**Background**

Mountain huts, power-line crews and building sites need loads set down where no truck can reach and a helicopter costs too much. An integrator wants an uncrewed electric cargo multirotor that carries a load on a sling below it. The integrator equips each aircraft for one customer's site, with that customer's sling, radio links and mission equipment. Volume is 24 a year. It is a premium product: reliability and easy service come before price.

**Goals**

- Carry 75 kg and let it go on command. The load must stay held without power, and ground crew must be able to release it by hand. The pilot must see the pull on the sling.
- The load attachment takes 2,210 N (three times the payload), plumb or up to 30° off plumb, and still opens under that pull.
- Fly the full load 10 km at 75 km/h, drop it, and return empty with a quarter of the charge left.
- Land under control after any one motor, autopilot or low-voltage supply fails.
- Two people change the batteries in the field with hand tools; no battery weighs over 45 kg.
- Carry a camera, obstacle radar, height sensor and satellite link, with a place for one more antenna.

**Constraints**

- Empty mass with batteries: 350 kg.
- Power in loaded hover: 90 kW. Batteries are 355 V nominal, to suit the integrator's chargers.
- With rotors turning it fits a 4.5 m square pad. With the propellers off it fits a space 2.8 m square and 1.7 m high.
- It works from -20 to +50 °C, in rain, from unprepared ground.
- It is armed and stopped from a safe distance.
- Slings are rope up to 25 mm thick.

---

**What 425 kg asks of the rotors**

The brief's 350 kg plus 75 kg is 425 kg, or 4,170 N in hover. I want about twice that at full power for gusts and a swinging load. The hook sees 736 N in service and 2,210 N as its proof case. The arms see the full thrust of their rotors.

**Eight rotors on a 4.5 m pad**

Eight rotors of 1.6 m side by side need a ring of radius 1.6 / (2 sin 22.5°) = 2.09 m. That makes 5.8 m across the tips, too wide for the pad. Four single rotors would fit, but one dead motor would then leave a corner with no lift. So I stack eight rotors in four counter-rotating pairs, 2,150 mm apart across and 2,300 mm along. Over the discs that is about 3.77 by 3.93 m. With the propellers off it is about 2.4 by 2.55 m, so the arms need no fold.

Each pod leans 5° about its arm, which gives yaw control a direct side force. The price of the tight pattern is that the lower discs pass the tail's flank about 60 mm off.

A pair is estimated to lift 1,050 N at 1,800 rpm and 2,360 N at 2,700 rpm; both need a thrust stand, and I reckon with 2,340. Hover at 90 kW takes at most 90,000 / 8 / 188.5 = 60 N m per motor, against 70 rated. Torque grows with speed squared, so full speed takes 60 × 2.25 = 135 N m against a peak of 137. That allows direct drive, with no gearbox to service, but with under 2% to spare: if the thrust stand shows more torque, the motor must grow.

One motor design serves above and below. A 6205 bearing locates the shaft in both directions and a sprung 6007 floats under the bell. Full thrust plus spring is 1,170 + 170 = 1,340 N, against a static rating of 7.8 kN.

**Arms that carry 2.3 kN m**

From the rotor axis to the outer clamp's face is 975 mm, so the moment is 2,340 × 0.975 = 2.28 kN m. A 100 × 92 mm tube has a section modulus of 27,800 mm³, which gives 82 MPa. In aluminium the same tube weighs 3.7 kg; in carbon it weighs 2.1 kg. Four arms save 6 kg, so carbon it is, with a glass ply against corrosion at the metal.

Two split clamps 180 mm apart hold each root between two 4 mm decks of 7075. The outer clamp takes 2,340 × 1,175 / 180 = 15.3 kN. What the tube bears in bending and under that clamp depends on its layup, and has to be settled with its maker. Two webs join the clamps into a box, and a cross bolt stops the tube from twisting.

**Four packs, not two**

Two packs would weigh 80 kg each. Four of 30 Ah weigh about 40 kg each and hold 4 × 355 × 30 = 42.6 kWh. They slide out sideways on rails, by two handles, after two lock screws are undone. Handles on the outer end alone would let the inner end drop off the rails, so a webbing loop hangs on each side of a pack too. The loops come clear of the skin while over 100 mm of the pack still rests on the rails.

Full power draws about 960 A for seconds. The cells set the limit, not the 350 A fuses: three packs give 3 × 330 = 990 A for 10 s. That is only 3% more than an estimate, so full power on three packs is to be tested. The bars, fuses and lugs sit in a closed nylon box on the main deck. Each controller then has its own 125 A fuse and its own fan. At 98% efficiency and the 103 kW that hover takes as drawn it sheds 258 W into a sink of about 9 W/K, a rise of 29 K.

Two separate 24 V supplies feed three autopilots, and two flight CAN lines run through all controllers. Only at the packs do the supplies meet, through diodes and a lead between their two hubs. Phase leads run inside the arms; the leads from the deck to nose and tail run along the roof rails.

**A hook that opens under three times its load**

The hook is a steel bar pivoted at one end, with its tip resting on a latch. The sling sits 55 mm from the pivot and the tip 107 mm, so the latch takes 2,210 × 55 / 107 = 1,136 N. That force runs through the latch's pivot and cannot turn it, so the load stays held without power.

If the tip slid on a plain toe at a friction of 0.2, opening would take 1,136 × 0.2 × 0.071 = 16 N m, beyond the servo's 14 N m stall. A needle roller leaves mainly the pivot's friction, 1,136 × 0.2 × 0.005 = 1.1 N m, against 7 N m rated. A ring on the latch opens it by hand.

Above it, two crossed pins let the release follow the sling 30° each way, so that the 10 kN load cell is only pulled.

**Skids, skin and sensors**

The landing gear's two cross tubes, 55 × 4 mm, are its only springs. The slung load rests on the ground first, so standing at an estimated 390 kg they see about 48 MPa (957 N on a 385 mm lever, 7,620 mm³).

At 24 aircraft a year I avoid hard moulds. A hand-laid laminate shell would be lighter but slow to repeat. I choose 3 mm ASA, vacuum formed over male tools, so panels need a clear pull direction and trimmed edges. Where they are screwed to the metal frame along their length, flanged bushes let them slide as they warm. Small fairings and the inlet grilles are printed in nylon. Frame parts are laser-cut, sawn or milled. Only the skid tees, eight halves per aircraft, are investment cast.

The satellite terminal sits under a dome at 1,516 mm, the highest point. The camera gimbal is bought complete: 0.22 kg at less than 30 mm off its tilt axis needs under 0.065 N m, against 0.15.

**Building it and getting back in**

The gear, bulkheads, beams and rails come first, then the main deck with its bus box, then the arms and top deck. Controllers drop in through the top deck's opening, which three screwed panels close. The deck's avionics, the release and the batteries follow, then the shells. Pods, motors and propellers go on last.

In service, the side doors fold down on friction hinges. A door's sheet needs 3.6 N m and its latches and grip about 1.2 more, against 5. That is too close to count on, so a finished door must be tried, and stiffer hinges fitted if it drops.

**Check against the brief**

- **Empty mass, 350 kg: missed.** The parts add up to an estimated 390 kg, of which batteries are 160 and motors 77. Metal decks and the formed shell are the price of simple manufacture. Take-off is then 465 kg. The packs must shrink by 40 kg to about 31 kWh, with cells that still give full power; at 350 kg the flight needs (12 + 9) / 0.75 = 28 kWh. That only just reaches 350 kg on estimated masses, so the aircraft must be weighed. Such a pack holds 22 Ah, and at full power with one pack lost it must give 960 / 3 = 320 A. That is 14.5 C, where the present cells give 11. Which cells do that at the same weight per kWh has to be worked out with their maker and tried.
- **Hover power, 90 kW: missed.** 90 × (465 / 425)^1.5 = 103 kW. Hover torque rises to about 65 N m, only 7% under the rating and as unproven as the power. At 350 kg empty it is back to 90 kW, but that figure is the brief's own and needs the thrust stand.
- **Thrust reserve:** 4 × 2,340 / 4,560 = 2.05, at sea level.
- **10 km and back: to be tested.** Taking hover power for cruise, 8 minutes out use 13.7 kWh and 8 back use 10.5, which leaves 43%. At 350 kg with the smaller packs it is (31 - 21) / 31 = 32%. That is only about 2 kWh above the quarter for take-off, climb and setting down, so the whole flight must be flown in the cold. Speed is unproven.
- **One motor lost: to be tested, and marginal.** A corner's even share is 1,140 N; half a pair's full thrust is 1,170 N, near peak torque, which the motor holds only briefly. At altitude it would fall short. So the autopilots idle the lower rotor diagonally opposite. The other six can't share the 4,560 N evenly, as the leaning pods would turn the aircraft. With an upper motor lost, four carry 926 N and two 428 N: the full corners' extra 856 N × sin 5° × 1.54 m = 115 N m is then held by uneven rotor torque. The four need 135 × 926 / 1,170 = 107 N m. That is well over the rated 70, and their controllers' 84 A or so is over the continuous 60. The makers must say how long both bear it; if that is shorter than a landing, larger ones must go in. Then a whole landing must be tested at the highest site.
- **One autopilot or supply lost: to be tested.** If one supply took its two packs with it, the other two would give 240 A continuously, less than the 290 A of loaded hover. So both supplies feed every pack's contactor and its control through diodes, and the stop cuts both contactor feeds.
- **Hook load and release:** the hook's bar holds, at about 90 MPa with the pull 30° to the side, against a yield of at least 650 MPa for 42CrMo4 ordered quenched and tempered; the pieces above it and release under load are to be tested. Holding without power, hand release, load reading and 25 mm rope: met, with a 30 mm wide seat.
- **Batteries:** mass and voltage are met, at about 40 kg against 45, and 355 V. The change by two people is to be tested, with one at each side of the pack, who holds a handle and a loop. The lower blades must be parked fore and aft before a door opens.
- **Sizes:** met, at 3.77 × 3.93 m turning, against 4.5 m square, and 2.4 × 2.55 × 1.52 m with the propellers off, against 2.8 × 2.8 × 1.7 m.
- **Sensors and spare antenna place:** met, with camera, radar, laser altimeter and satellite terminal in place and a free 60 mm pad on the roof.
- **Remote arming and stop:** not shown yet, as the receivers' reach has to be measured. A stop works only while the signal reaches both radio receivers, as either one alone keeps the packs on; without a signal they stay as they are. It matters, as the lower blade tips come down to about 0.83 m. So once landed without a signal, the autopilots stop the rotors themselves, which is to be tested.
- **Rain and temperature:** to be tested.
- **Rough ground:** to be tested. The cross tubes are estimated to yield above a sink rate of about 1 m/s and are then replaced.
- **Cost:** not costed.

The smaller packs aren't in the model that follows. It can't be released before they are in, and the whole flight, the remote stop's reach, the self-stop and the landing with one motor lost are tested.

design.py (build123d, millimetres) builds the pieces and their assembly, and ends with product, the parts list, where each made piece names the folder of its shop programs. Part 1 of 5:

FILE: design.py
import math
from functools import cache

from build123d import *


# ---------------------------------------------------------------- rotors and arms
ROTOR_X, ROTOR_Y = 1075, 1150      # half sides of the rotor pattern
ARM_Z, ARM_SWEEP = 1120, 35        # height of the arms, and their angle from the x axis
POD_CANT = 5                       # each pod leans about its arm, for yaw
CORNERS = {"front right": (-1, -1), "front left": (1, -1), "rear right": (-1, 1), "rear left": (1, 1)}
BLADE_ANGLES = ((31, 24), (32, 133), (63, 126), (83, 28))    # upper and lower blade from the arm's line
ARM_D, ARM_BORE, ARM_END = 100, 92, 1200                     # places along an arm count from its rotor axis
COLLAR_AT, COLLAR_WALL, COLLAR_SCREW_AT, COLLAR_ANGLES, ARM_HOLE = 775, 3, 830, (-105, -50, 50, 105), 127
COLLAR = ((COLLAR_AT, 65), (830, 66), (880, 73), (915, 80), (975, 80))    # place, radius
CLAMPS_AT, CLAMP_W, CLAMP_H, CLAMP_T, CLAMP_GAP = (995, 1175), 144, 57, 40, 1
CLAMP_BOLTS, CAP_SCREWS, CAP_SEAT, BLOCK_THREAD = (-61, 61), (-38, 38), 27, 24
ROOT_SCREWS, ROOT_SCREW_Z = (-13, 13), 47                     # in the ends of each half clamp
POD_L, POD_W, POD_H, POD_FLOOR, POD_SIDE = 124, 110, 170, 11, 5
POD_RECESS, PAD_PLAY = (102, 150), 0.2                        # milled into the box for the sleeve's pad
SCALLOP_R, SCALLOP_X = 85, 110
SLEEVE_D, SLEEVE_END, SLEEVE_FLANGE, SLEEVE_PAD, SLEEVE_WAY = 108, 160, 10, 3, 88
SLEEVE_BOLTS, SLEEVE_SEAT, RIB_W, RIB_TOP = (125, 147), 65, 16, 83
SLEEVE_SCREWS = [(y, z) for y in (-28, 28) for z in (-80, 80)]
TUBE_START = POD_L / 2 + SLEEVE_FLANGE
PROP_HUB_D, PROP_HUB_T, PROP_CIRCLE, PILOT_D, PLATE_T = 88, 30, 60, 20, 6
# Radius, chord, thickness, pitch angle, sweep and camber of a 63 x 26 inch blade. A pair lifts 1050 N at 1800 rpm and 2360 N at 2700.
BLADE = ((30, 62, 27, 0, 0, 0), (75, 68, 25, 6, 0, 0), (140, 100, 20, 24, 4, 0.04), (220, 132, 16, 24, 10, 0.05), (320, 138, 13, 18, 12, 0.05), (450, 124, 10, 13, 9, 0.05),
         (580, 102, 8, 10, 5, 0.05), (690, 80, 6, 9, 2, 0.05), (760, 58, 4, 8, 3, 0.05), (800, 20, 2, 7, 12, 0.05))

# ---------------------------------------------------------------- motor: z from its mounting face
MOTOR_D, RING_BORE, RING_Z0, RING_Z1 = 215, 207, 13, 85
STATOR_D, STATOR_BORE, CORE_Z0, CORE_Z1, TEETH, MAGNETS, MAGNET_BORE = 194, 140, 26, 68, 36, 42, 196
BASE_D, BASE_H, BASE_FLOOR, SPIGOT_D, SPIGOT_H, BASE_CIRCLE = 148, 70, 10, 70, 4, 100
BEARING_BORE, BEARING_D, BEARING_W, RING_SPLIT = 25, 52, 15, 33.6    # 6205 C3: it locates the shaft
TOP_BORE, TOP_D, TOP_W, TOP_SPLIT = 35, 62, 14, 44                   # 6007 C3: its outer ring floats on a wave spring
WAVE_ROOM, WAVE_T, WAVE_PRESS, WAVES = 3, 0.5, 0.3, 4
SHOULDER_Z, WAVE_Z = BEARING_W - SPIGOT_H, BASE_H - TOP_W - WAVE_ROOM
BASE_PAD, VENT_CIRCLE, VENT_D, VENT_ANGLE = 122, 88, 10, 17          # only the pad stands on the pod box; the vents go on through it
FLANGE_Z, BELL_Z, ADAPTER_Z, SEAT_Z = 78, 88, 98, 120
COVER_CIRCLE, COVER_T, NUT_T = 61, 3, 7
# Half sections (radius, z) of the turned pieces.
BASE_OUT = [(34.4, -SPIGOT_H), (34.95, -3.45), (34.95, 0), (BASE_PAD / 2, 0), (BASE_PAD / 2 + 1, 1), (BASE_D / 2, 1), (BASE_D / 2, CORE_Z0), (69.95, CORE_Z0),
            (69.95, BASE_H - 1), (68.95, BASE_H)]
SEAT_R, TOP_SEAT_R = BEARING_D / 2 - 0.005, TOP_D / 2 + 0.015        # 52 K7, 62 G7
BASE_IN = [(31.5, BASE_H), (TOP_SEAT_R, BASE_H - 0.5), (TOP_SEAT_R, WAVE_Z), (23, WAVE_Z), (23, SHOULDER_Z), (SEAT_R, SHOULDER_Z), (SEAT_R, -3.5), (26.5, -SPIGOT_H)]
JOURNAL_D, TOP_JOURNAL_D = BEARING_BORE + 0.01, TOP_BORE + 0.01      # 25 k5, 35 k5
JOURNAL_FILLET, FLANGE_FILLET = 0.9, 4
SHAFT_OUT = [(11.5, -13), (12.5, -12), (JOURNAL_D / 2, SHOULDER_Z), (15.5, SHOULDER_Z), (15.5, BASE_H - TOP_W - 6), (TOP_JOURNAL_D / 2, BASE_H - TOP_W),
             (TOP_JOURNAL_D / 2, BASE_H), (21, BASE_H), (21, FLANGE_Z), (38, FLANGE_Z), (38, BELL_Z), (9.98, BELL_Z), (9.98, 103), (8.98, 104)]
SHAFT_FILLETS = {2: JOURNAL_FILLET, 6: JOURNAL_FILLET, 8: FLANGE_FILLET}      # by corner
SHAFT_RELIEF = (11.3, -3, 0)
RING_SCREW_Z, RING_SINK = 80, 6.9
BELL_OUT = [(102.97, 76), (103.47, 77), (103.47, RING_Z1), (MOTOR_D / 2, RING_Z1), (MOTOR_D / 2, 88), (104, 90), (42, ADAPTER_Z)]
BELL_IN = [(10.5, ADAPTER_Z), (10, ADAPTER_Z - 0.5), (10, BELL_Z + 0.5), (10.5, BELL_Z), (44, BELL_Z), (95, 84), (97, 76)]
RING_OUT = [(107, RING_Z0), (MOTOR_D / 2, RING_Z0 + 0.5), (MOTOR_D / 2, RING_Z1 - 0.5), (107, RING_Z1)]
RING_IN = [(104, RING_Z1), (RING_BORE / 2, RING_Z1 - 0.5), (RING_BORE / 2, RING_Z0 + 0.5), (104, RING_Z0)]
ADAPTER_OUT = [(37.5, ADAPTER_Z), (38, ADAPTER_Z + 0.5), (38, 108), (43, 113), (43, SEAT_Z), (9.95, SEAT_Z), (9.95, 127), (8.95, 128)]
ADAPTER_IN = [(10, 106), (10, ADAPTER_Z + 0.5), (10.5, ADAPTER_Z)]
PLATE_OUT = [(40.5, 0), (41, 0.5), (41, PLATE_T - 1.5), (39.5, PLATE_T)]
COVER_OUT = [(22, -17), (24, -15), (24, -SPIGOT_H - COVER_T), (34.5, -SPIGOT_H - COVER_T), (34.5, -SPIGOT_H)]
COVER_BORE, COVER_FLOOR = 42, -15

# ---------------------------------------------------------------- landing gear
SKID_X, SKID_Z, SKID_D, SKID_WALL, SKID_Y, SKID_R, SKID_TIP = 605, 29, 48, 3, 920, 100, 172
CROSS_Y, CROSS_Z, CROSS_D, CROSS_WALL, CROSS_R, LEG_SPLAY, LEG_START = 555, 595, 55, 4, 165, 10, 30
TEE_L, TEE_H, TEE_WALL, TEE_GAP, TEE_LEG_BOLTS, TEE_SKID_BOLT, TEE_SEAT = 140, 115, 5, 0.5, (55, 95), 52, 33.5
SADDLE_X, SADDLE_W, SADDLE_H, SADDLE_T, SADDLE_BOLTS = 205, 98, 36, 30, (-39, 39)
SADDLE_SCREWS, SADDLE_THREAD, BRACKET_T, BRACKET_FOOT, BRACKET_H = (-22, 22), 17, 20, 27, 94

# ---------------------------------------------------------------- centre frame
PLATE, DECK_T = 3, 4
DECK_Z, TOP_Z = ARM_Z - CLAMP_H, ARM_Z + CLAMP_H + DECK_T      # upper faces of the two decks
DECK = ((250, 430), (330, 490), (330, 535), (240, 662))
DECK_WAY, LEAD_WAY, PLATE_WAY_X, DECK_WAY_X, WAY_Y = 505, 20, 180, 200, 97      # cable holes in the decks and the avionics plate
WELL_X, WELL_Y = 194, 326          # the top deck's opening: controllers and fuses come out through it
PANEL_T, PANEL_X, PANEL_SCREW_X, PANEL_LIP, AVIONICS_Y = 2, 212, 204, 16, 119      # the three panels that close it
AIR_WAY, AIR_WAYS = (130, 50), [(x, y) for x in (-120, 120) for y in (-362, 362)]
WEB_Y, WEB_FOOT = 495, CROSS_Z + SADDLE_H
DECK_BOLT_X, DECK_BOLT_Y = (-265, -30, 30, 265), WEB_Y + 17      # close to the bend of each bulkhead
WEB = ((228, 650), (330, 660), (380, 720), (380, 1000), (325, 1040))
BEAM_X, BEAM_W, BEAM_H, BEAM_TOP, BEAM_PORT = SADDLE_X, 40, 50, 722, 18
SPAR_X, SPAR_W, SPAR_L, SPAR_SCREW_X, SPAR_SCREWS = 215, 30, 880, 228, (-400, -200, 0, 200, 400)
RAIL_L, RAIL_W, RAIL_T, RAIL_SCREW, RAIL_SINK, RAIL_MITRE, PACK_PLAY = 890, 30, 5, 20, 11.4, 45, 1
SPINE_X, SPINE_Z, SPINE_FLANGE, SPINE_SCREW_X = BEAM_W / 2, (760, 1045), 26, 34
SPINE_FOOT, SPINE_HEAD = (70, 400), (320, 480)                # y from and to: the tabs on the beam, the flanges under the deck
SPINE_END_SCREWS, SPINE_DECK_SCREWS, SPINE_BEAM_BOLTS = (790, 915, 1025), (345, 400, 455), (110, 360)
GUIDE_X, GUIDE_T, GUIDE_FLANGE, GUIDE_FOOT, GUIDE_SCREW_X, GUIDE_SCREW_AT = (70, 320), 2, 34, 14, (99, 204), 24
SHELF_Z, SHELF_W, SHELF_L, SHELF_SCREWS = 850, 300, 300, [(x, 876) for x in (-110, -60, 60, 110)]
THIN, BELLY_SCREWS, BELLY_END_SCREWS = 1.5, (-390, -130, 130, 390), [(-120, 660), (120, 660)]
BELLY_WAY, BELLY_WAY_Y = (300, 310, 30), 20      # width, length and corner: the release swings in it with its servo and lead
BELLY_SLOT, BELLY_SLOTS = (120, 8), [(x, y) for x in (-240, 240) for y in range(-120, 121, 20)]      # cooling air comes in here

# ---------------------------------------------------------------- batteries and electrics
PACK_X, PACK_Y, PACK_L, PACK_W, PACK_H, PACK_LOCK = 235, 235, 320, 400, 250, 177
MODULE_X, HANDLE_SCREW, HANDLE_FOOT = (-90, PACK_L / 2 - THIN), 76, 5
PLUG_W, PLUG_H, PLUG_L, PLUG_Z, SOCKET_BOLT, BREAKER_W, BREAKER_H = 36, 76, 36, 170, 56, 130, 110
HANDLE_Y, HANDLE_Z, HANDLE_SPAN, LID_SCREWS = 95, 150, 120, [(-110, 237), (110, 237)]
LOOP_X, LOOP_Z, LOOP_L, LOOP_T, LOOP_SCREWS = -30, 170, 120, 3, (-17, 17)      # inward of the pack's centre of mass, so that it hangs between loops and handles
# The bus box. The plus side stands 14 above the minus ring, so that its lugs cross the ring in free air.
BUS_L, BUS_W, BUS_H, BUS_WALL, MINUS_Z, PLUS_Z = 368, 228, 62, 3, 17, 35
BAR_T, BAR_L, BAR_W, RING_L, RING_W, TAB_T = 4, 270, 36, 356, 20, 2
FUSE_X, FUSE_IN, FUSE_OUT, MINUS_X, MINUS_Y = (-125, -75, 75, 125), 9, 63, (-168, -30, 30, 168), 82
FEED_X, FEED_REACH, FEED_T, FEED_DROP = 52, 21, 3, 14
LUGS = {"controller": (12, 9, 26, 8, 13), "converter": (11, 5, 18, 4, 8)}      # palm, barrel, reach, cable and grommet hole
FEED_D, FEED_WAY = 12, 17
INSERT_D, INSERT_L, INSERT_HEAD_D, INSERT_HEAD_T = 8, 12, 11, 1.5      # each terminal is clamped on the head of its M6 insert
BUS_PILLARS = [(x, y) for x in (-147, 147) for y in (-103, 103)]
ESC_X, ESC_Y, ESC_FINS, FIN_T, FIN_PITCH, ESC_BLOCK = (-146, -52, 52, 146), 222, 30, 1, 3, (24, 54)
FAN, FAN_T, OUTLET_FAN, FAN_PITCH, FAN_HOLE, FAN_SCREW_HOLE = 92, 38, 140, {92: 82.5, 140: 124.5}, 4.3, 5.8
TRAY_L, TRAY_W, TRAY_T, DAMPER_H = 200, 170, 2, 15
DAMPERS = [(x, y) for x in (-85, 85) for y in (-72, 72)]
HUB_X, HUB_L, HUB_W, HUB_T, STANDOFF_H = 150, 160, 90, 1.6, 10
HUB_HOLES = [(x, y) for x in (-75, 0, 75) for y in (-40, 40)]
HUB_PLUGS = {"converter": (56, 28), "backup battery": (-56, 28), "autopilot 1": (-28, 26), "autopilot 2": (0, 26), "autopilot 3": (28, 26),
             "pack 1": (-66, -20), "pack 2": (66, -20), "controllers 1": (-68, -4), "controllers 2": (68, -4), "payload": (68, 10),
             "computer": (-28, -30), "outlet fan": (12, -30), "switches": (26, -32), "stop receiver": (44, -32), "other hub": (14, 8)}
# Boxed units: width, length, height, fin height, and the x of their screws.
UNITS = {"Motor controller": (90, 180, 36, 42, (-36, 36)), "Converter": (100, 110, 22, 14, (0,)), "Autopilot": (60, 86, 24, 0, (0,)),
         "Satellite receiver": (55, 60, 18, 0, (0,)), "Stop receiver": (50, 60, 20, 0, (0,)), "Mission computer": (130, 110, 40, 16, (0,)),
         "Radio": (70, 110, 24, 10, (0,)), "Backup battery": (70, 180, 60, 0, (0,))}
EAR_T, EAR_REACH = 3, 7
CLINCH = {4: (5.4, 7.9, 2), 5: (6.4, 8.7, 2), 6: (8.7, 11, 4)}          # self-clinching nuts: shank, body and height

# ---------------------------------------------------------------- load release: (x, z) in the plane of the hook
RELEASE_Y, CHEEK_T, CHEEK_GAP, HOOK_T = -30, 6, 18, 17
SWAY_Z, TRAIL_Z, LINK_W, LINK_PLAY, FORK_W, FORK_T, FORK_FLANGE = 640, 614, 22, 0.2, 40, 30, 8      # the cardan swivel
SWIVEL = 30                        # degrees that the sling may pull off plumb
HOOK_PIVOT, LATCH_PIVOT, SEAR_R, HOOK_SWING, LATCH_SWING = (-55, 366), (52, 425), 71, 80, 60
HOOK_LIFT, HOOK_SEAT = 0.6, 8      # degrees that the hook can rise over the latch; the sling's seat over the pivot
TANG_BOLTS, SERVO_SCREWS, SERVO_L, CELL_SCREW = [(0, 535), (0, 512)], [(52, 452), (52, 474)], 70, 38
SHUT_PIN = Vector(HOOK_PIVOT) + Vector(98, 15).rotate(Axis.Z, HOOK_LIFT)
OPEN_PIN = (Vector(HOOK_PIVOT) + Vector(18, 0).rotate(Axis.Z, 180 - HOOK_SWING - math.degrees(math.asin(8 / 18))))
CHEEK = ((22, 548), (22, 495), (69, 488), (69, 345), (35, 345), (35, 455))
ROLLER_D, ROLLER_W, ROLLER_PIN, ROLLER_SLOT_Z = 16, 12, 5, 357      # NATV5 track roller
ROLLER_PIN_HOLE = ROLLER_PIN - 0.02                                 # the m6 pin is pressed into both prongs of the latch
ROLLER_AT, RING_EYE, RING_D, RING_WIRE = (LATCH_PIVOT[0], LATCH_PIVOT[1] - SEAR_R - ROLLER_D / 2), (83, 348.5), 24, 1.6
SPRING_X, SPRING_POST_H, ANCHOR_Z = -40, 10, 480                    # the hook's return spring lies between the cheeks
SPRING_WIRE, SPRING_D, SPRING_COILS, SPRING_FREE, SPRING_L = 1.2, 10, 42, 65, 89

# ---------------------------------------------------------------- skin
SKIN = 3
CREASE = 5                         # radius of a hollow crease
BOND = 0.15                        # gap under what lies on the skin
SEAM_Y, ROOF_GAP, SIDE_X, CAP_Y, NOSE_Y, TAIL_Y, CAP_SPLIT = 645, 235, 452, -1092, -1140, 940, 1052
SKIRT_X, SKIRT_Y, SKIRT_Z = 346, 478, 557
# Rows: y, then (x, z) of crown, shoulder, brow, neck, chine, bilge and keel.
CROWN = (150, 1248)
FLANK = ((425, 1155), (SIDE_X, 1050), (SIDE_X, 682), (375, 640), (150, 628))
WAIST_X, WAIST_Y = 283, 710
WAIST = ((WAIST_X, 1062), (WAIST_X, 715), (228, 648), (108, 634))
HULL = [(-1160, (35, 1168), (70, 1167), (126, 1146), (62, 1106), (62, 900), (54, 852), (25, 848)),
        (-1095, (50, 1177), (105, 1174), (180, 1143), (118, 1098), (118, 868), (98, 782), (45, 776)),
        (-980, (70, 1191), (160, 1183), (250, 1139), (172, 1092), (164, 820), (120, 722), (55, 715)),
        (-840, (95, 1209), (215, 1197), (320, 1137), (234, 1084), (212, 775), (140, 681), (70, 673)),
        (-WAIST_Y, (125, 1228), (265, 1212), (362, 1139), *WAIST),
        (-WEB_Y, CROWN, (350, 1228), *FLANK), (0, CROWN, (380, 1225), *FLANK), (WEB_Y, CROWN, (330, 1230), *FLANK),
        (WAIST_Y, (125, 1218), (235, 1204), (275, 1145), *WAIST),
        (880, (105, 1150), (205, 1138), (248, 1085), (270, 995), (270, 730), (220, 658), (100, 648)),
        (960, (80, 1070), (160, 1060), (195, 1015), (210, 940), (210, 775), (175, 715), (80, 705))]
HULL_BLEND = (0, 45, 70, 70, 35, 30, 465, 30, 35, 45, 0)     # how far each row's crease is eased, fore and aft
# The share of each side of a section that goes into the rounds at its two ends.
HULL_EASE = ((0.45, 0.45), (0.25, 0.2), (0.5, 0.4), (0.3, 0.2), (0.15, 0.04), (0.35, 0.2), (0.25, 0.3), (0.4, 0.4))
VISOR = ([(-1188, (88, 1163), (92, 1139)), (-1080, (150, 1170), (158, 1125))], (0, 0), ((0.3, 0.3), (0.48, 0.48), (0.3, 0.3)))
MOUTH = ([(-1150, (85, 1141), (138, 1106), (72, 1064)), (-1075, (90, 1143), (141, 1106), (78, 1058))], (0, 0),
         ((0.45, 0.45), (0.5, 0.35), (0.35, 0.55), (0.45, 0.45)))
INTAKE = ([(-1110, (157, 1056), (157, 905)), (-990, (200, 1058), (194, 852)), (-870, (228, 1058), (208, 800)), (-770, (225, 1054), (200, 775))],
          (0, 50, 50, 0), ((0.035, 0.035), (0.06, 0.06), (0.035, 0.035)))
CANOPY = ([(-650, (95, 1215), (135, 1180)), (-470, (125, 1284), (200, 1205)), (0, (130, 1312), (200, 1215)), (430, (128, 1286), (200, 1210)), (540, (105, 1222), (150, 1185))],
          (0, 60, 380, 40, 0), ((0.2, 0.2), (0.35, 0.2), (0.1, 0.1)))
HUMP = ([(-930, (30, 1190), (70, 1150)), (-760, (72, 1276), (112, 1170)), (-700, (80, 1280), (118, 1180))], (0, 25, 0), ((0.15, 0.15), (0.15, 0.1), (0.1, 0.1)))
FACE_ROOM = ([(-1134, (74, 1060), (72, 850)), (-1075, (112, 1060), (98, 790))], (0, 0), ((0.1, 0.1), (0.1, 0.2), (0.2, 0.2)))
ROOF_X, ROOF_Y, ROOF_SLOPE, ROOF_SCREW_X, ROOF_SCREWS = 275, 670, 0.1, 258, range(-420, 421, 140)
ROOF_END_SCREWS = [(x, y) for x in (-45, 45) for y in (-658, 658)]
# Where the skin is screwed to metal, the screw is tight on a flanged bush, and the skin slides 1 each way under the flange as it warms
SLIDING_HOLE, BUSH_D, BUSH_FLANGE, BUSH_T, BUSH_PLAY = 7.5, 5.5, 10, 0.8, 0.1
NOSE_COVER, NOSE_COVER_SCREWS = ((190, -927), (262, -ROOF_Y - 1)), [(a * x, y) for a in (1, -1) for x, y in ((238, -706), (211, -800), (184, -894))]
HAND_HOLE_Y, HAND_HOLE = -790, 130
STRIP_W, STRIP_H, STRIP_T, STRIP_Z, STRIP_SCREWS = 64, 260, 4, 860, [(u, v) for u in (-16, 16) for v in (-110, 0, 110)]
SKIRT_SCREW_Z = 577
DOOR_Y, DOOR_EDGE_X, DOOR_GAP, HATCH_Y, HATCH_Z, HATCH_R = 490, 398, 2, 462, (724, 1108), 20
SEAL_AT, SEAL_W, SEAL_T = 5, 8, 3      # from the edge of the hatch; the door squeezes it by a third
HINGE_Y, HINGE_Z, HINGE_RISE, HINGE_STUDS = 345, 715, 10, (-11, 19)
LATCH_Y, LATCH_Z, LATCH_D, GRIP_Z, GRIP_L, GRIP_SCREW = 340, 1088, 19, 1097, 280, 125
DOME_Y, DOME_R, DOME_TOP, DOME_FLANGE, DOME_LIP, DOME_CIRCLE = -990, 172, 1516, 425, 12, 398
DISH_Z, DISH_T, DISH = 1262, 2, ((0, 0), (90, 0), (185, 20), (206, 20))     # the inside, from its floor
TERMINAL_D, TERMINAL_RECESS, TERMINAL_HOLES = 176, 5, [(x, y) for x in (-72, 72) for y in (-35, 35)]
PEDESTAL_W, PEDESTAL_SCREWS = 124, [(x, y) for x in (-35, 35) for y in (-35, 35)]
STUBS, STUB_PAD, STUB_SPIGOT, STUB_GRIP, STUB_STUD = [(-208, 90), (-208, -450)], 44, 20, 22, 30
SPARE_PAD, SPARE_PAD_D, SPARE_PAD_H = (-208, 560), 60, 14
ROD_GRIP, ROD_STUD = 14, 24
RODS, ROD_Z, ROD_TIP, TAIL_ROD, TAIL_ROD_Z = [(-205, -694), (205, -694)], 572, 300, (170, 830), 610
GROMMET_AT = (-37, -694)           # where the left rod's lead comes out of the belly
RADAR_FACE = ((-1158, 955), (-1200, 866))                    # (y, z) of its top and bottom edge
FACE_PLATE = (104, 64, 1007)
WINDOW_Y, PAN_Y, PAN_TOP, TILT_Y, TILT_Z = -850, -1020, 776, -1045, 684
OUTLET_X, OUTLET_Z, OUTLET_D, OUTLET_T, STOP_AT, KEY_AT = 80, 950, 136, 2, (-70, 810), (70, 810)


# ---------------------------------------------------------------- lofted bodies
def corners_at(rows, blend, y):
    """A section's corners all round: straight from row to row, eased where a row makes a crease."""
    def straight(k, at):
        a, b = rows[k], rows[k + 1]
        return [Vector(p[0], a[0], p[1]) + Vector(q[0] - p[0], b[0] - a[0], q[1] - p[1]) * ((at - a[0]) / (b[0] - a[0])) for p, q in zip(a[1:], b[1:])]

    half = straight(min(max(sum(r[0] <= y for r in rows) - 1, 0), len(rows) - 2), y)
    for k, reach in enumerate(blend):
        if abs(y - rows[k][0]) < reach:
            t = (y - rows[k][0] + reach) / (2 * reach)
            half = [p * (1 - t) ** 2 + q * (2 * t * (1 - t)) + r * t * t
                    for p, q, r in zip(straight(k - 1, rows[k][0] - reach), straight(k, rows[k][0]), straight(k, rows[k][0] + reach))]
    return half + [Vector(-p.X, p.Y, p.Z) for p in reversed(half)]


def rounds_at(rows, blend, ease, y, wall):
    """Five points on each rounded corner of a section, moved in by wall, square to the surface."""
    def arcs(at):
        c = corners_at(rows, blend, at)
        back = [e[1] for e in ease[:-1]] + [e[0] for e in ease[:0:-1]]
        out = []
        for k, q in enumerate(c):
            p, r = q + (c[k - 1] - q) * back[k], q + (c[(k + 1) % len(c)] - q) * back[-1 - k]
            out.append([(p * (1 - t) ** 2 + q * (2 * t * (1 - t)) + r * t * t, (q - p) * (1 - t) + (r - q) * t) for t in (0, 0.25, 0.5, 0.75, 1)])
        return out

    def moved(here, next_to):
        outward = Vector(-here[1].Z, 0, here[1].X).normalized()
        return here[0] - outward * (wall * math.hypot(1, (next_to[0] - here[0]).dot(outward) / 0.01))

    return [[moved(a, b) for a, b in zip(*pair)] for pair in zip(arcs(y), arcs(y + 0.01))]


def section_at(rows, blend, ease, y, wall):
    rounds = rounds_at(rows, blend, ease, y, wall)
    return Wire([edge for k, points in enumerate(rounds)
                 for edge in (Edge.make_line(rounds[k - 1][-1], points[0]), Edge.make_spline(points, parameters=[0, 1, 2, 3, 4]))])


def lofted(rows, blend, ease, y0, y1, wall=0.0):
    """The body of these rows from y0 to y1, lofted bay by bay; with wall, the room inside it (a negative wall grows it)."""
    stations = sorted({y0, y1} | {y for row, reach in zip(rows, blend) for y in (row[0] - reach, row[0] + reach) if reach and y0 < y < y1})
    faces = [Face(section_at(rows, blend, ease, y, wall)) for y in (y0, y1)]
    for a, b in zip(stations, stations[1:]):
        count = 4 if any(abs((a + b) / 2 - row[0]) < reach for row, reach in zip(rows, blend)) else 1
        bay = Solid.make_loft([section_at(rows, blend, ease, a + (b - a) * k / count, wall) for k in range(count + 1)])
        faces += bay.faces().sort_by(Axis.Y)[1:-1]
    return Solid(Shell(faces)).fix()


def hull(y0, y1, wall=0.0):
    return lofted(HULL, HULL_BLEND, HULL_EASE, y0, y1, wall)


def slab(x0, x1, y0, y1, z0, z1):
    return Solid.make_box(x1 - x0, y1 - y0, z1 - z0, Plane((x0, y0, z0)))


def outline(rows, blend, ease, y, wall, length):
    """A section, drawn straight aft."""
    return Solid.extrude(Face(section_at(rows, blend, ease, y, wall)), Vector(0, length, 0))


@cache
def on_skin(x, y, top):
    """The place on the roof (or under the belly) at x, y, with z pointing out of the skin."""
    hits = sorted(hull(y - 4, y + 4).find_intersection_points(Axis((x, y, 0), (0, 0, 1))), key=lambda hit: hit[0].Z)
    point, normal = hits[-1 if top else 0]
    return Location(Plane(point, x_dir=Vector(0, 1, 0).cross(normal), z_dir=normal))


# ---------------------------------------------------------------- features
BELOW, ABOVE = (Align.CENTER, Align.CENTER, Align.MAX), (Align.CENTER, Align.CENTER, Align.MIN)
FLIP, HALF_TURN = Rot(180, 0, 0), Rot(0, 0, 180)


def facing(at, way):
    return Location(Plane(at, z_dir=way))


def circle_of(d, count, start=0):
    return [Vector(d / 2, 0).rotate(Axis.Z, start + 360 * k / count) for k in range(count)]


def both_sides(half):
    return [*half, *[(-x, y) for x, y in reversed(half)]]


def drill(places, d, depth):
    """A hole that goes down the z axis of each place."""
    with Locations(*places):
        Cylinder(d / 2, depth, align=BELOW, mode=Mode.SUBTRACT)


def boss(places, d, height):
    with Locations(*places):
        Cylinder(d / 2, height, align=ABOVE)


def rims(builder, d):
    return builder.edges().filter_by(GeomType.CIRCLE).filter_by(lambda edge: abs(edge.radius - d / 2) < 0.001)


def level(points, z):
    return [Pos(Vector(p).X, Vector(p).Y, z) for p in points]


def turned(*points):
    with BuildSketch(Plane.XZ) as half:
        Polygon(*points, align=None)
    revolve(half.sketch, Axis.Z)


def flange(turn, at, start, end, height, t):
    """A flange bent up at an inside radius of t. Its outer face lies at x = at and it runs from y = start to end, both before the turn."""
    side = Plane.XZ.offset(-end).location
    with BuildSketch() as section:
        with Locations((at - 2 * t, 2 * t)):
            Circle(2 * t)
            Circle(t, mode=Mode.SUBTRACT)
            Rectangle(2 * t, 2 * t, align=(Align.MIN, Align.MAX), mode=Mode.INTERSECT)
        with Locations((at - t, 2 * t)):
            Rectangle(t, height - 2 * t, align=(Align.MIN, Align.MIN))
    extrude(Rot(0, 0, turn) * side * section.sketch, end - start)


def arm_at(corner):
    """At a rotor axis, with x pointing out along the arm."""
    a, b = corner
    return Location((a * ROTOR_X, b * ROTOR_Y, ARM_Z), (0, 0, b * (90 - a * (90 - ARM_SWEEP))))


def pod_at(corner):
    return arm_at(corner) * Rot(-corner[0] * corner[1] * POD_CANT, 0, 0)


def on_shoulder(y, z, out=0.0):
    """On the flat between the left side's neck and brow, with z pointing out and y up."""
    (x1, z1), (x0, z0) = FLANK[:2]
    return Location(Plane((x0 + (x1 - x0) * (z - z0) / (z1 - z0), y, z), x_dir=(0, 1, 0), z_dir=(z1 - z0, 0, x0 - x1))) * Pos(0, 0, out)


def on_seam(corner):
    """On the slanted flat where a side meets the nose or the tail, with y up."""
    a, b = corner
    x = SIDE_X + (WAIST_X - SIDE_X) * (SEAM_Y - WEB_Y) / (WAIST_Y - WEB_Y)
    normal = Vector(a * (WAIST_Y - WEB_Y), b * (SIDE_X - WAIST_X), 0)
    return Location(Plane((a * x, b * SEAM_Y, STRIP_Z), x_dir=Vector(0, 0, 1).cross(normal), z_dir=normal))


def roof_z(x):
    return CROWN[1] - ROOF_SLOPE * (abs(x) - CROWN[0])


def on_roof(x, y):
    return facing((x, y, roof_z(x)), (math.copysign(ROOF_SLOPE, x), 0, 1))


def lifted(places, z):
    return [p * Pos(0, 0, z) for p in places]


def turned_pair(places):
    """These places, and the same half a turn round the middle of the aircraft."""
    return [turn * p for turn in (Location(), HALF_TURN) for p in places]


# ---------------------------------------------------------------- motors and propellers
def sectors(inner, outer, rib, corner):
    """Six windows between two radii, with ribs between them."""
    with BuildSketch() as windows:
        Circle(outer)
        Circle(inner, mode=Mode.SUBTRACT)
        for angle in (30, 90, 150):
            Rectangle(3 * outer, rib, rotation=angle, mode=Mode.SUBTRACT)
        fillet(windows.vertices(), corner)
    return windows.sketch


BASE_POCKETS, BELL_WINDOWS = (37, 66, 5, 8.5), (45, 93, 14, 7)      # a key reaches the motor screws through the windows
RING_SCREWS = [facing(p + Vector(0, 0, RING_SCREW_Z), p) for p in circle_of(MOTOR_D, 3, 30)]
BASE_VENTS = circle_of(VENT_CIRCLE, 6, -VENT_ANGLE) + circle_of(VENT_CIRCLE, 6, VENT_ANGLE)


def make_motor_base():
    with BuildPart() as base:
        turned(*BASE_OUT, *BASE_IN)
        extrude(Pos(0, 0, BASE_FLOOR) * sectors(*BASE_POCKETS), BASE_H, mode=Mode.SUBTRACT)
        drill(level(circle_of(BASE_CIRCLE, 6), BASE_FLOOR), 9, BASE_FLOOR)
        drill(level(BASE_VENTS, BASE_FLOOR), VENT_D, BASE_FLOOR)
        under = [p * FLIP for p in level(circle_of(COVER_CIRCLE, 3, 30), -SPIGOT_H)]
        drill(under, 3, 7)
        drill(under, 2.5, 9)
    return base.part


def make_stator():
    """36 wound teeth on a ring yoke."""
    with BuildPart() as stator:
        with BuildSketch(Plane.XY.offset(CORE_Z0)):
            Circle(STATOR_D / 2)
            Circle(STATOR_D / 2 - 2, mode=Mode.SUBTRACT)
            with PolarLocations(STATOR_D / 2, TEETH, 180 / TEETH):
                Rectangle(8, 3, mode=Mode.SUBTRACT)
            Circle(STATOR_BORE / 2 + 10)
            Circle(STATOR_BORE / 2, mode=Mode.SUBTRACT)
        extrude(amount=CORE_Z1 - CORE_Z0)
        chamfer(rims(stator, STATOR_BORE), 0.5)
        with Locations((0, 0, (CORE_Z0 + CORE_Z1) / 2)), PolarLocations(87.3, TEETH):
            Box(16, 12.5, CORE_Z1 - CORE_Z0 + 12)
    return stator.part


def make_magnet_set():
    """42 arc magnets in their cage."""
    with BuildPart() as magnets:
        with BuildSketch(Plane.XY.offset(CORE_Z0)):
            Circle(RING_BORE / 2 - 0.05)
            Circle(MAGNET_BORE / 2, mode=Mode.SUBTRACT)
            with PolarLocations(MAGNET_BORE / 2, MAGNETS):
                Rectangle(9, 2, mode=Mode.SUBTRACT)
        extrude(amount=CORE_Z1 - CORE_Z0)
    return magnets.part


def make_rotor_ring():
    with BuildPart() as ring:
        turned(*RING_OUT, *RING_IN)
        with Locations(*RING_SCREWS):
            CounterSinkHole(1.7, RING_SINK / 2, depth=8, counter_sink_angle=90)
    return ring.part


def make_bell():
    with BuildPart() as bell:
        turned(*BELL_OUT, *BELL_IN)
        extrude(Pos(0, 0, FLANGE_Z) * sectors(*BELL_WINDOWS), 25, mode=Mode.SUBTRACT)
        drill(level(circle_of(PROP_CIRCLE, 6, 30), ADAPTER_Z), 6.6, 10)
        drill(RING_SCREWS, 3, 14)
    return bell.part


def make_motor_shaft():
    """The lower end is threaded M25 x 1.5 for a KM5 lock nut."""
    root, z0, z1 = SHAFT_RELIEF
    with BuildPart() as shaft:
        turned((0, SHAFT_OUT[0][1]), *SHAFT_OUT[:2], (12.5, z0), (root, z0), (root, z1), (JOURNAL_D / 2, z1), *SHAFT_OUT[2:], (0, SHAFT_OUT[-1][1]))
        for corner, radius in SHAFT_FILLETS.items():
            r, z = SHAFT_OUT[corner]
            fillet(rims(shaft, 2 * r).filter_by(lambda edge: abs(edge.center().Z - z) < 0.01), radius)
        drill(level(circle_of(PROP_CIRCLE, 6, 30), BELL_Z), 6, BELL_Z - FLANGE_Z)
    return shaft.part


def make_prop_adapter():
    with BuildPart() as adapter:
        turned(*ADAPTER_OUT, (0, ADAPTER_OUT[-1][1]), (0, ADAPTER_IN[0][1]), *ADAPTER_IN)
        drill(level(circle_of(PROP_CIRCLE, 6), SEAT_Z), 8, 30)
        with Locations(*level(circle_of(PROP_CIRCLE, 6, 30), SEAT_Z)):
            CounterBoreHole(3.3, 5.5, 7)
    return adapter.part


def make_prop_plate():
    with BuildPart() as plate:
        turned(*PLATE_OUT, (PILOT_D / 2, PLATE_T), (PILOT_D / 2, 0))
        drill(level(circle_of(PROP_CIRCLE, 6), PLATE_T), 8.5, PLATE_T)
    return plate.part


def make_wave_spring():
    """It presses the top bearing's outer ring up with 170 N."""
    rise = (WAVE_ROOM + WAVE_PRESS - WAVE_T) / 2
    edges = [Edge.make_spline([p + Vector(0, 0, rise * (1 - math.cos(k * math.pi / 4)) - WAVE_PRESS / 2) for k, p in enumerate(circle_of(d, 8 * WAVES))], periodic=True)
             for d in (TOP_D - 2, TOP_D - 10)]
    with BuildPart() as spring:
        add(Solid.extrude(Face.make_surface_from_curves(*edges), Vector(0, 0, WAVE_T)))
    return spring.part


def make_bearing_cover():
    with BuildPart() as cover:
        turned((0, COVER_OUT[0][1]), *COVER_OUT, (COVER_BORE / 2, -SPIGOT_H), (COVER_BORE / 2, COVER_FLOOR), (0, COVER_FLOOR))
        drill(level(circle_of(COVER_CIRCLE, 3, 30), -SPIGOT_H), 3.4, COVER_T)
    return cover.part


def make_ring(outside, bore, width):
    with BuildPart() as ring:
        Cylinder(outside / 2, width, align=ABOVE)
        Hole(bore / 2)
    return ring.part


def make_bearing_ring(outside, bore, width, seat):
    """The balls are drawn as a bead on the inner ring, which runs in the outer ring's groove"""
    with BuildPart() as ring:
        add(make_ring(outside, bore, width))
        chamfer(rims(ring, seat), 1)
        with Locations((0, 0, width / 2)):
            if seat == bore:
                Torus(outside / 2, 2)
            else:
                Torus(bore / 2, 2.05, mode=Mode.SUBTRACT)
    return ring.part


def make_lock_nut():
    with BuildPart() as nut:
        turned((12.5, 0), (19, 0), (19, 5), (16, NUT_T), (12.5, NUT_T))
        with PolarLocations(19, 4):
            Box(4, 5, 20, mode=Mode.SUBTRACT)
    return nut.part


def make_propeller(hand):
    """Thrust is along +z when it turns counter-clockwise (hand 1) or clockwise (hand -1)."""
    foil = ((-0.58, 0.03), (-0.3, 0.3), (0.05, 0.52), (0.3, 0.45), (0.42, 0.0), (0.3, -0.4), (0.05, -0.46), (-0.3, -0.27), (-0.58, -0.03))
    sections = []
    for r, chord, thick, pitch, sweep, camber in BLADE:
        points = [Vector(r, hand * (u * chord - sweep), v * thick + 4 * camber * chord * (u + 0.58) * (0.42 - u)).rotate(Axis.X, hand * pitch) for u, v in foil]
        sections.append(Wire([Edge.make_spline(points, parameters=list(range(len(foil)))), Edge.make_line(points[-1], points[0])]))
    blade = Solid.make_loft(sections)
    with BuildPart() as propeller:
        Cylinder(PROP_HUB_D / 2, PROP_HUB_T)
        add([blade, blade.rotate(Axis.Z, 180)])
        Hole(PILOT_D / 2)
        chamfer(rims(propeller, PILOT_D), 0.5)
        with PolarLocations(PROP_CIRCLE / 2, 6):
            Hole(4.25)
    return propeller.part


# ---------------------------------------------------------------- pods and arms
def pod_section(stock=0):
    with BuildSketch() as section:
        Rectangle(POD_W, POD_H + 2 * stock)
        RectangleRounded(POD_W - 2 * POD_SIDE, POD_H - 2 * POD_FLOOR, 2, mode=Mode.SUBTRACT)
    return section.sketch


def make_pod_box():
    """A length of extruded box section with a motor on each of its thick walls."""
    with BuildPart() as pod:
        extrude(Plane.YZ * pod_section(), POD_L / 2, both=True)
        with Locations((SCALLOP_X, 0, 0)):
            Cylinder(SCALLOP_R, POD_W, rotation=(90, 0, 0), mode=Mode.SUBTRACT)
        Hole(SPIGOT_D / 2)
        chamfer(rims(pod, SPIGOT_D).filter_by(lambda edge: abs(edge.center().Z) > POD_H / 2 - 1), 0.5)
        with PolarLocations(BASE_CIRCLE / 2, 6):
            Hole(4)
        with Locations(*BASE_VENTS):
            Hole(VENT_D / 2)
        with BuildSketch(Plane.YZ.offset(-POD_L / 2)):
            RectangleRounded(*POD_RECESS, 3.5)
        extrude(amount=SLEEVE_PAD + 0.5, mode=Mode.SUBTRACT)
        ends = [facing((-POD_L / 2, y, z), (-1, 0, 0)) for y, z in SLEEVE_SCREWS]
        drill(ends, 5, 17)
        drill(ends, 4.2, 20)
    return pod.part


def sleeve_section():
    with BuildSketch() as section:
        Circle(SLEEVE_D / 2)
        Rectangle(RIB_W, 2 * RIB_TOP)
        fillet(section.vertices().filter_by(lambda v: abs(abs(v.X) - RIB_W / 2) < 0.01 and abs(v.Y) < SLEEVE_D / 2), 10.5)
    return section.sketch


def gusset_cut():
    """What is cut off a rib, seen from the side."""
    with BuildSketch() as cut:
        Polygon((-SLEEVE_END - 14, SLEEVE_SEAT), (-114, SLEEVE_SEAT), (-79, RIB_TOP + 5), (-79, RIB_TOP + 24), (-SLEEVE_END - 14, RIB_TOP + 24), align=None)
        fillet(cut.vertices(), 10.5)
        mirror(about=Plane.XZ)
    return cut.sketch


def make_pod_sleeve():
    with BuildPart() as sleeve:
        with BuildSketch(Plane.YZ.offset(-TUBE_START)):
            RectangleRounded(POD_W, POD_H, 3)
        extrude(amount=SLEEVE_FLANGE)
        with BuildSketch(Plane.YZ.offset(-POD_L / 2)):
            RectangleRounded(*[size - PAD_PLAY for size in POD_RECESS], 4)
        extrude(amount=SLEEVE_PAD)
        extrude(Plane.YZ.offset(-SLEEVE_END) * sleeve_section(), SLEEVE_END - TUBE_START)
        extrude(Plane.XZ * gusset_cut(), RIB_W, both=True, mode=Mode.SUBTRACT)
        mouth = [facing((-SLEEVE_END, 0, 0), (-1, 0, 0))]
        drill(mouth, ARM_D + 0.2, SLEEVE_END - TUBE_START)
        drill(mouth, SLEEVE_WAY, SLEEVE_END)
        drill([facing((-TUBE_START, y, z), (-1, 0, 0)) for y, z in SLEEVE_SCREWS], 5.5, SLEEVE_FLANGE)
        with Locations(*[(-s, 0, 0) for s in SLEEVE_BOLTS]):
            Hole(3.1)
    return sleeve.part


def make_arm_tube(hand):
    """A glass ply parts the carbon from clamps and sleeve; the holes are sealed with resin, and their bolts set in sealant."""
    with BuildPart() as tube:
        with BuildSketch(Plane.YZ.offset(-ARM_END)):
            Circle(ARM_D / 2)
            Circle(ARM_BORE / 2, mode=Mode.SUBTRACT)
        extrude(amount=ARM_END - TUBE_START)
        drill([Pos(-CLAMPS_AT[1], 0, ARM_D)], 8.2, 2 * ARM_D)
        drill([Rot(hand * POD_CANT, 0, 0) * Pos(-s, 0, ARM_D) for s in SLEEVE_BOLTS], 6.2, 2 * ARM_D)
    return tube.part


def half_clamp(width, height, thickness, bore):
    """Half of a split clamp: the tube lies along z, and a gap stays between two halves."""
    with BuildSketch() as section:
        with Locations((0, CLAMP_GAP / 2)):
            Rectangle(width, height - CLAMP_GAP / 2, align=(Align.CENTER, Align.MIN))
        fillet(section.vertices().group_by(Axis.Y)[-1], 3)
        Circle(bore / 2, mode=Mode.SUBTRACT)
    extrude(section.sketch, thickness / 2, both=True)


def on_back(across, height):
    return [facing((x, height, 0), (0, 1, 0)) for x in across]


CLAMP_END_HOLES = [facing((a * CLAMP_W / 2, ROOT_SCREW_Z, z), (a, 0, 0)) for a in (1, -1) for z in ROOT_SCREWS]


def arm_clamp():
    half_clamp(CLAMP_W, CLAMP_H, CLAMP_T, ARM_D)
    drill(CLAMP_END_HOLES, 6, 14)
    drill(CLAMP_END_HOLES, 5, 17)


def make_clamp_block():
    with BuildPart() as block:
        arm_clamp()
        drill(on_back(CLAMP_BOLTS, CLAMP_H), 6.8, CLAMP_H)
        drill(on_back(CLAMP_BOLTS, CLAMP_H) + [p * FLIP for p in on_back(CLAMP_BOLTS, CLAMP_GAP / 2)], 8, BLOCK_THREAD)
        drill(on_back([0], CLAMP_H), 8.5, CLAMP_H)
    return block.part


def make_clamp_cap():
    with BuildPart() as cap:
        arm_clamp()
        drill(on_back([0, *CLAMP_BOLTS], CLAMP_H), 8.5, CLAMP_H)
        drill(on_back(CLAMP_BOLTS, CLAMP_H), 14, CLAMP_H - CAP_SEAT)
        drill(on_back(CAP_SCREWS, CLAMP_H), 8, 14)
        drill(on_back(CAP_SCREWS, CLAMP_H), 6.8, 17)
    return cap.part


COLLAR_SCREWS = [Rot(angle, 0, 0) * Pos(-COLLAR_SCREW_AT, 0, ARM_D / 2 + 16) for angle in COLLAR_ANGLES]


def make_collar(corner):
    """A hollow fairing that grips the tube at its mouth and ends on the skin."""
    a, b = corner
    s0, r0 = COLLAR[0]
    with BuildPart() as blank:
        with BuildSketch():
            with BuildLine():
                Spline(*[(-s, r) for s, r in COLLAR[:-1]], tangents=((-1, 0), (-1, 0)))
                Spline(*[(-s, r - COLLAR_WALL) for s, r in COLLAR[1:-1]], tangents=((-1, 0), (-1, 0)))
                (s1, r1), (s3, r3), (s4, r4) = COLLAR[1], COLLAR[-2], COLLAR[-1]
                Polyline((-s3, r3), (-s4, r4), (-s4, r4 - COLLAR_WALL), (-s3, r3 - COLLAR_WALL))
                Polyline((-s1, r1 - COLLAR_WALL), (-s0 - 40, r1 - COLLAR_WALL), (-s0 - 40, ARM_D / 2 + 0.2), (-s0 - 6, ARM_D / 2 + 0.2),
                         (-s0 - 6, ARM_D / 2 + 7), (-s0, ARM_D / 2 + 7), (-s0, r0))
            make_face()
        revolve(axis=Axis.X)
        boss(lifted(COLLAR_SCREWS, -15.5), 16, 14)
        drill(lifted(COLLAR_SCREWS, 3), 7, 23)          # for M6 heat-set inserts
    with BuildPart() as collar:
        add(arm_at(corner) * blank.part)
        add(hull(*sorted((b * 480, b * 800)), -0.4), mode=Mode.SUBTRACT)
    return collar.part


def make_collar_seal():
    return make_ring(ARM_D + 13.9, ARM_D - 3, 10)          # stretched over the tube


# ---------------------------------------------------------------- landing gear
KNEE_X = SKID_X - (CROSS_Z - SKID_Z) * math.tan(math.radians(LEG_SPLAY))
FOOT = Pos(SKID_X, 0, SKID_Z) * Rot(0, -LEG_SPLAY, 0)          # z up the leg
LEG_BOLTS = [Pos(0, 0, z) * Rot(0, 90, 0) for z in TEE_LEG_BOLTS]
SKID_BOLTS = [Pos(0, y, 0) * Rot(0, 90, 0) for y in (-TEE_SKID_BOLT, TEE_SKID_BOLT)]
LEG_END = (FOOT * Pos(0, 0, LEG_START)).position
SKID_CORNERS = [(SKID_X, y, z) for y, z in both_sides([(-SKID_Y, SKID_TIP), (-SKID_Y, SKID_Z)])]
CROSS_CORNERS = [(x, 0, z) for x, z in both_sides([(LEG_END.X, LEG_END.Z), (KNEE_X, CROSS_Z)])]
SKID_HOLES = lifted([Pos(0, y, 0) * FOOT * p for y in (-CROSS_Y, CROSS_Y) for p in SKID_BOLTS], SKID_D / 2)
CROSS_HOLES = lifted(turned_pair([FOOT * p for p in LEG_BOLTS]), CROSS_D / 2)


def bent_tube(points, radius, d, wall):
    with BuildLine() as path:
        FilletPolyline(*points, radius=radius)
    with BuildSketch(Plane(path.line @ 0, z_dir=path.line % 0)) as section:
        Circle(d / 2)
        Circle(d / 2 - wall, mode=Mode.SUBTRACT)
    sweep(section.sketch, path.line)


def make_skid():
    with BuildPart() as skid:
        bent_tube(SKID_CORNERS, SKID_R, SKID_D, SKID_WALL)
        drill(SKID_HOLES, 6.6, SKID_D + 4)
    return skid.part


def make_cross_tube():
    with BuildPart() as tube:
        bent_tube(CROSS_CORNERS, CROSS_R, CROSS_D, CROSS_WALL)
        drill(CROSS_HOLES, 6.6, CROSS_D + 4)
    return tube.part


def tee_body(grow, past=0, blend=0):
    """A sleeve along y for the skid, and one along z for the leg."""
    with BuildPart() as tee:
        Cylinder(SKID_D / 2 + grow, TEE_L + 2 * past, rotation=(90, 0, 0))
        with BuildSketch(Plane.XY):
            Circle(SKID_D / 2 + grow - 3)
        with BuildSketch(Plane.XY.offset(LEG_START - 2)):
            Circle(CROSS_D / 2 + grow)
        loft()
        if blend:
            fillet(tee.edges(Select.NEW), blend)
        boss([Pos(0, 0, LEG_START - 2)], CROSS_D + 2 * grow, TEE_H + past - LEG_START + 2)
    return tee.part


def make_skid_tee(drilled=True):
    """One of two like halves."""
    with BuildPart() as tee:
        add(tee_body(TEE_WALL, blend=3))
        boss(LEG_BOLTS + SKID_BOLTS, 16, TEE_SEAT)
        fillet(tee.edges(Select.NEW), 0.6)
        add(tee_body(0, 5), mode=Mode.SUBTRACT)
        split(bisect_by=Plane.YZ.offset(TEE_GAP))
        if drilled:
            drill(lifted(LEG_BOLTS + SKID_BOLTS, TEE_SEAT), 6.6, TEE_SEAT)
    return tee.part


def make_saddle():
    """The upper half of a cross tube's clamp; it stays on the frame when the gear comes off."""
    with BuildPart() as saddle:
        half_clamp(SADDLE_W, SADDLE_H, SADDLE_T, CROSS_D)
        drill(on_back(SADDLE_BOLTS, SADDLE_H), 6.8, SADDLE_H)
        drill([p * FLIP for p in on_back(SADDLE_BOLTS, CLAMP_GAP / 2)], 8, SADDLE_THREAD)
        drill(on_back(SADDLE_SCREWS, SADDLE_H), 6, 12)
        drill(on_back(SADDLE_SCREWS, SADDLE_H), 5, 14)
    return saddle.part

def make_saddle_cap():
    with BuildPart() as cap:
        half_clamp(SADDLE_W, SADDLE_H, SADDLE_T, CROSS_D)
        drill(on_back(SADDLE_BOLTS, SADDLE_H), 8.5, SADDLE_H)
    return cap.part


def make_skid_plug():
    with BuildPart() as plug:
        boss([Pos(0, 0, -18)], SKID_D - 2 * SKID_WALL - 2, 18)
        boss([Pos(0, 0, z) for z in (-16, -11, -6)], SKID_D - 2 * SKID_WALL + 1.4, 2)
        Cylinder(SKID_D / 2, 12, align=ABOVE)
        fillet(plug.edges().sort_by(Axis.Z)[-1], 11)
    return plug.part


# ---------------------------------------------------------------- centre frame
def unit_screws(name, places):
    _, length, _, _, across = UNITS[name]
    return [p * Pos(x, y * (length / 2 + EAR_REACH), EAR_T) for p in places for x in across for y in (-1, 1)]


def plan(places):
    return [(p.position.X, p.position.Y) for p in places]


def holes(points, d):
    with Locations(*points):
        Circle(d / 2, mode=Mode.SUBTRACT)


CLAMPS = [arm_at(c) * Pos(-s, 0, 0) for c in CORNERS.values() for s in CLAMPS_AT]
BLOCK_BOLTS, TOP_SCREWS = ([p * Pos(0, y, 0) for p in CLAMPS for y in across] for across in (CLAMP_BOLTS, CAP_SCREWS))
ARM_PINS = CLAMPS[1::2]
WEB_BOLTS = [p for p in BLOCK_BOLTS if WEB_Y + 15 < abs(p.position.Y) < WEB_Y + 50]
DECK_BOLTS = turned_pair([Pos(x, DECK_BOLT_Y, DECK_Z) for x in DECK_BOLT_X])
SPAR_HOLES = [(a * SPAR_SCREW_X, y) for a in (1, -1) for y in SPAR_SCREWS]
REAR_WEB = Location(Plane((0, WEB_Y, 0), x_dir=(-1, 0, 0), z_dir=(0, 1, 0)))
BEAM_ENDS = [(x, BEAM_TOP - BEAM_H / 2 + z) for x in (-BEAM_X, 0, BEAM_X) for z in (-BEAM_PORT, BEAM_PORT)]
FOOT_SCREWS = [facing((CROSS_Y + y - WEB_Y - PLATE, BRACKET_FOOT, 0), (0, 1, 0)) for y in SADDLE_SCREWS]
BRACKET_SCREWS = [facing((BRACKET_T, z - WEB_FOOT - PLATE, 0), (1, 0, 0)) for _, z in BEAM_ENDS[:2]]
RAIL_EDGES = (PACK_Y - PACK_W / 2 - RAIL_T - PACK_PLAY, PACK_Y + PACK_W / 2 + RAIL_T + PACK_PLAY)      # the heel of each angle
RAIL_HOLES = [b * y for b in (1, -1) for y in (RAIL_EDGES[0] + RAIL_SCREW, RAIL_EDGES[1] - RAIL_SCREW)]
PACKS = turned_pair([Pos(PACK_X, y, BEAM_TOP + RAIL_T) for y in (-PACK_Y, PACK_Y)])
SOCKETS = [p * Pos(SPINE_X + THIN - PACK_X, 0, PLUG_Z) * Location(Plane.YZ) for p in PACKS]
SOCKET_SCREWS = [p * Pos(0, y, EAR_T) for p in SOCKETS[:2] for y in (-SOCKET_BOLT, SOCKET_BOLT)]      # through two sockets, both spines and a post
POST_PORTS = [(0, y + port) for y in (-PACK_Y, PACK_Y) for port in (-BEAM_PORT, BEAM_PORT)]
SPINES = turned_pair([Pos(SPINE_X, 0, 0) * Location(Plane.YZ)])
# The holes in a spine's flanges, and in the flange of a pack guide.
SPINE_ENDS = [facing((b * WEB_Y, z, SPINE_SCREW_X - SPINE_X), (b, 0, 0)) for b in (1, -1) for z in SPINE_END_SCREWS]
SPINE_TOPS = [facing((b * y, DECK_Z - DECK_T, SPINE_SCREW_X - SPINE_X), (0, 1, 0)) for b in (1, -1) for y in SPINE_DECK_SCREWS]
GUIDE_HOLES = [facing((x, DECK_Z - DECK_T - GUIDE_T, GUIDE_SCREW_AT), (0, -1, 0)) for x in GUIDE_SCREW_X]
GUIDES = turned_pair([Pos(0, y + GUIDE_SCREW_AT / 2, 0) * Location(Plane.XZ) for y in (-PACK_Y, PACK_Y)])
PANEL_Z, HOLDER_Y = TOP_Z + PANEL_T, WELL_Y - PANEL_T - ESC_Y
HOLDERS = turned_pair([Pos(0, ESC_Y, PANEL_Z)])
HUBS = turned_pair([Pos(HUB_X, 0, TOP_Z + STANDOFF_H) * Rot(0, 0, 90)])
STANDOFFS = plan([hub * Pos(x, y, 0) for hub in HUBS for x, y in HUB_HOLES])
PLATE_WAYS, DECK_WAYS = ([(a * x, b * WAY_Y) for a in (1, -1) for b in (1, -1)] for x in (PLATE_WAY_X, DECK_WAY_X))
TOP_WAYS = [(0, -DECK_WAY), (0, DECK_WAY)]
TRAY_Z = PANEL_Z + DAMPER_H + TRAY_T
UNIT_AT = {"Motor controller": turned_pair([Pos(x, ESC_Y, DECK_Z) for x in ESC_X]),
           "Autopilot": [Pos(x, 0, TRAY_Z) for x in (-65, 0, 65)],
           "Converter": turned_pair([Pos(0, 400, TOP_Z)]),
           "Satellite receiver": [Pos(x, y, TOP_Z) for x, y in ((-100, 378), (-100, -378), (100, -378))],
           "Stop receiver": turned_pair([Pos(175, 375, TOP_Z)]),
           "Mission computer": [Pos(-65, -600, SHELF_Z) * HALF_TURN], "Radio": [Pos(85, -600, SHELF_Z) * HALF_TURN],
           "Backup battery": [Pos(0, -750, SHELF_Z) * Rot(0, 0, 90)]}
TOP_UNITS, SHELF_UNITS = ("Converter", "Satellite receiver", "Stop receiver"), ("Mission computer", "Radio", "Backup battery")


def panel_screws(half):
    return [(a * PANEL_SCREW_X, b * (half - 2 * PANEL_LIP)) for a in (1, -1) for b in (1, -1)]
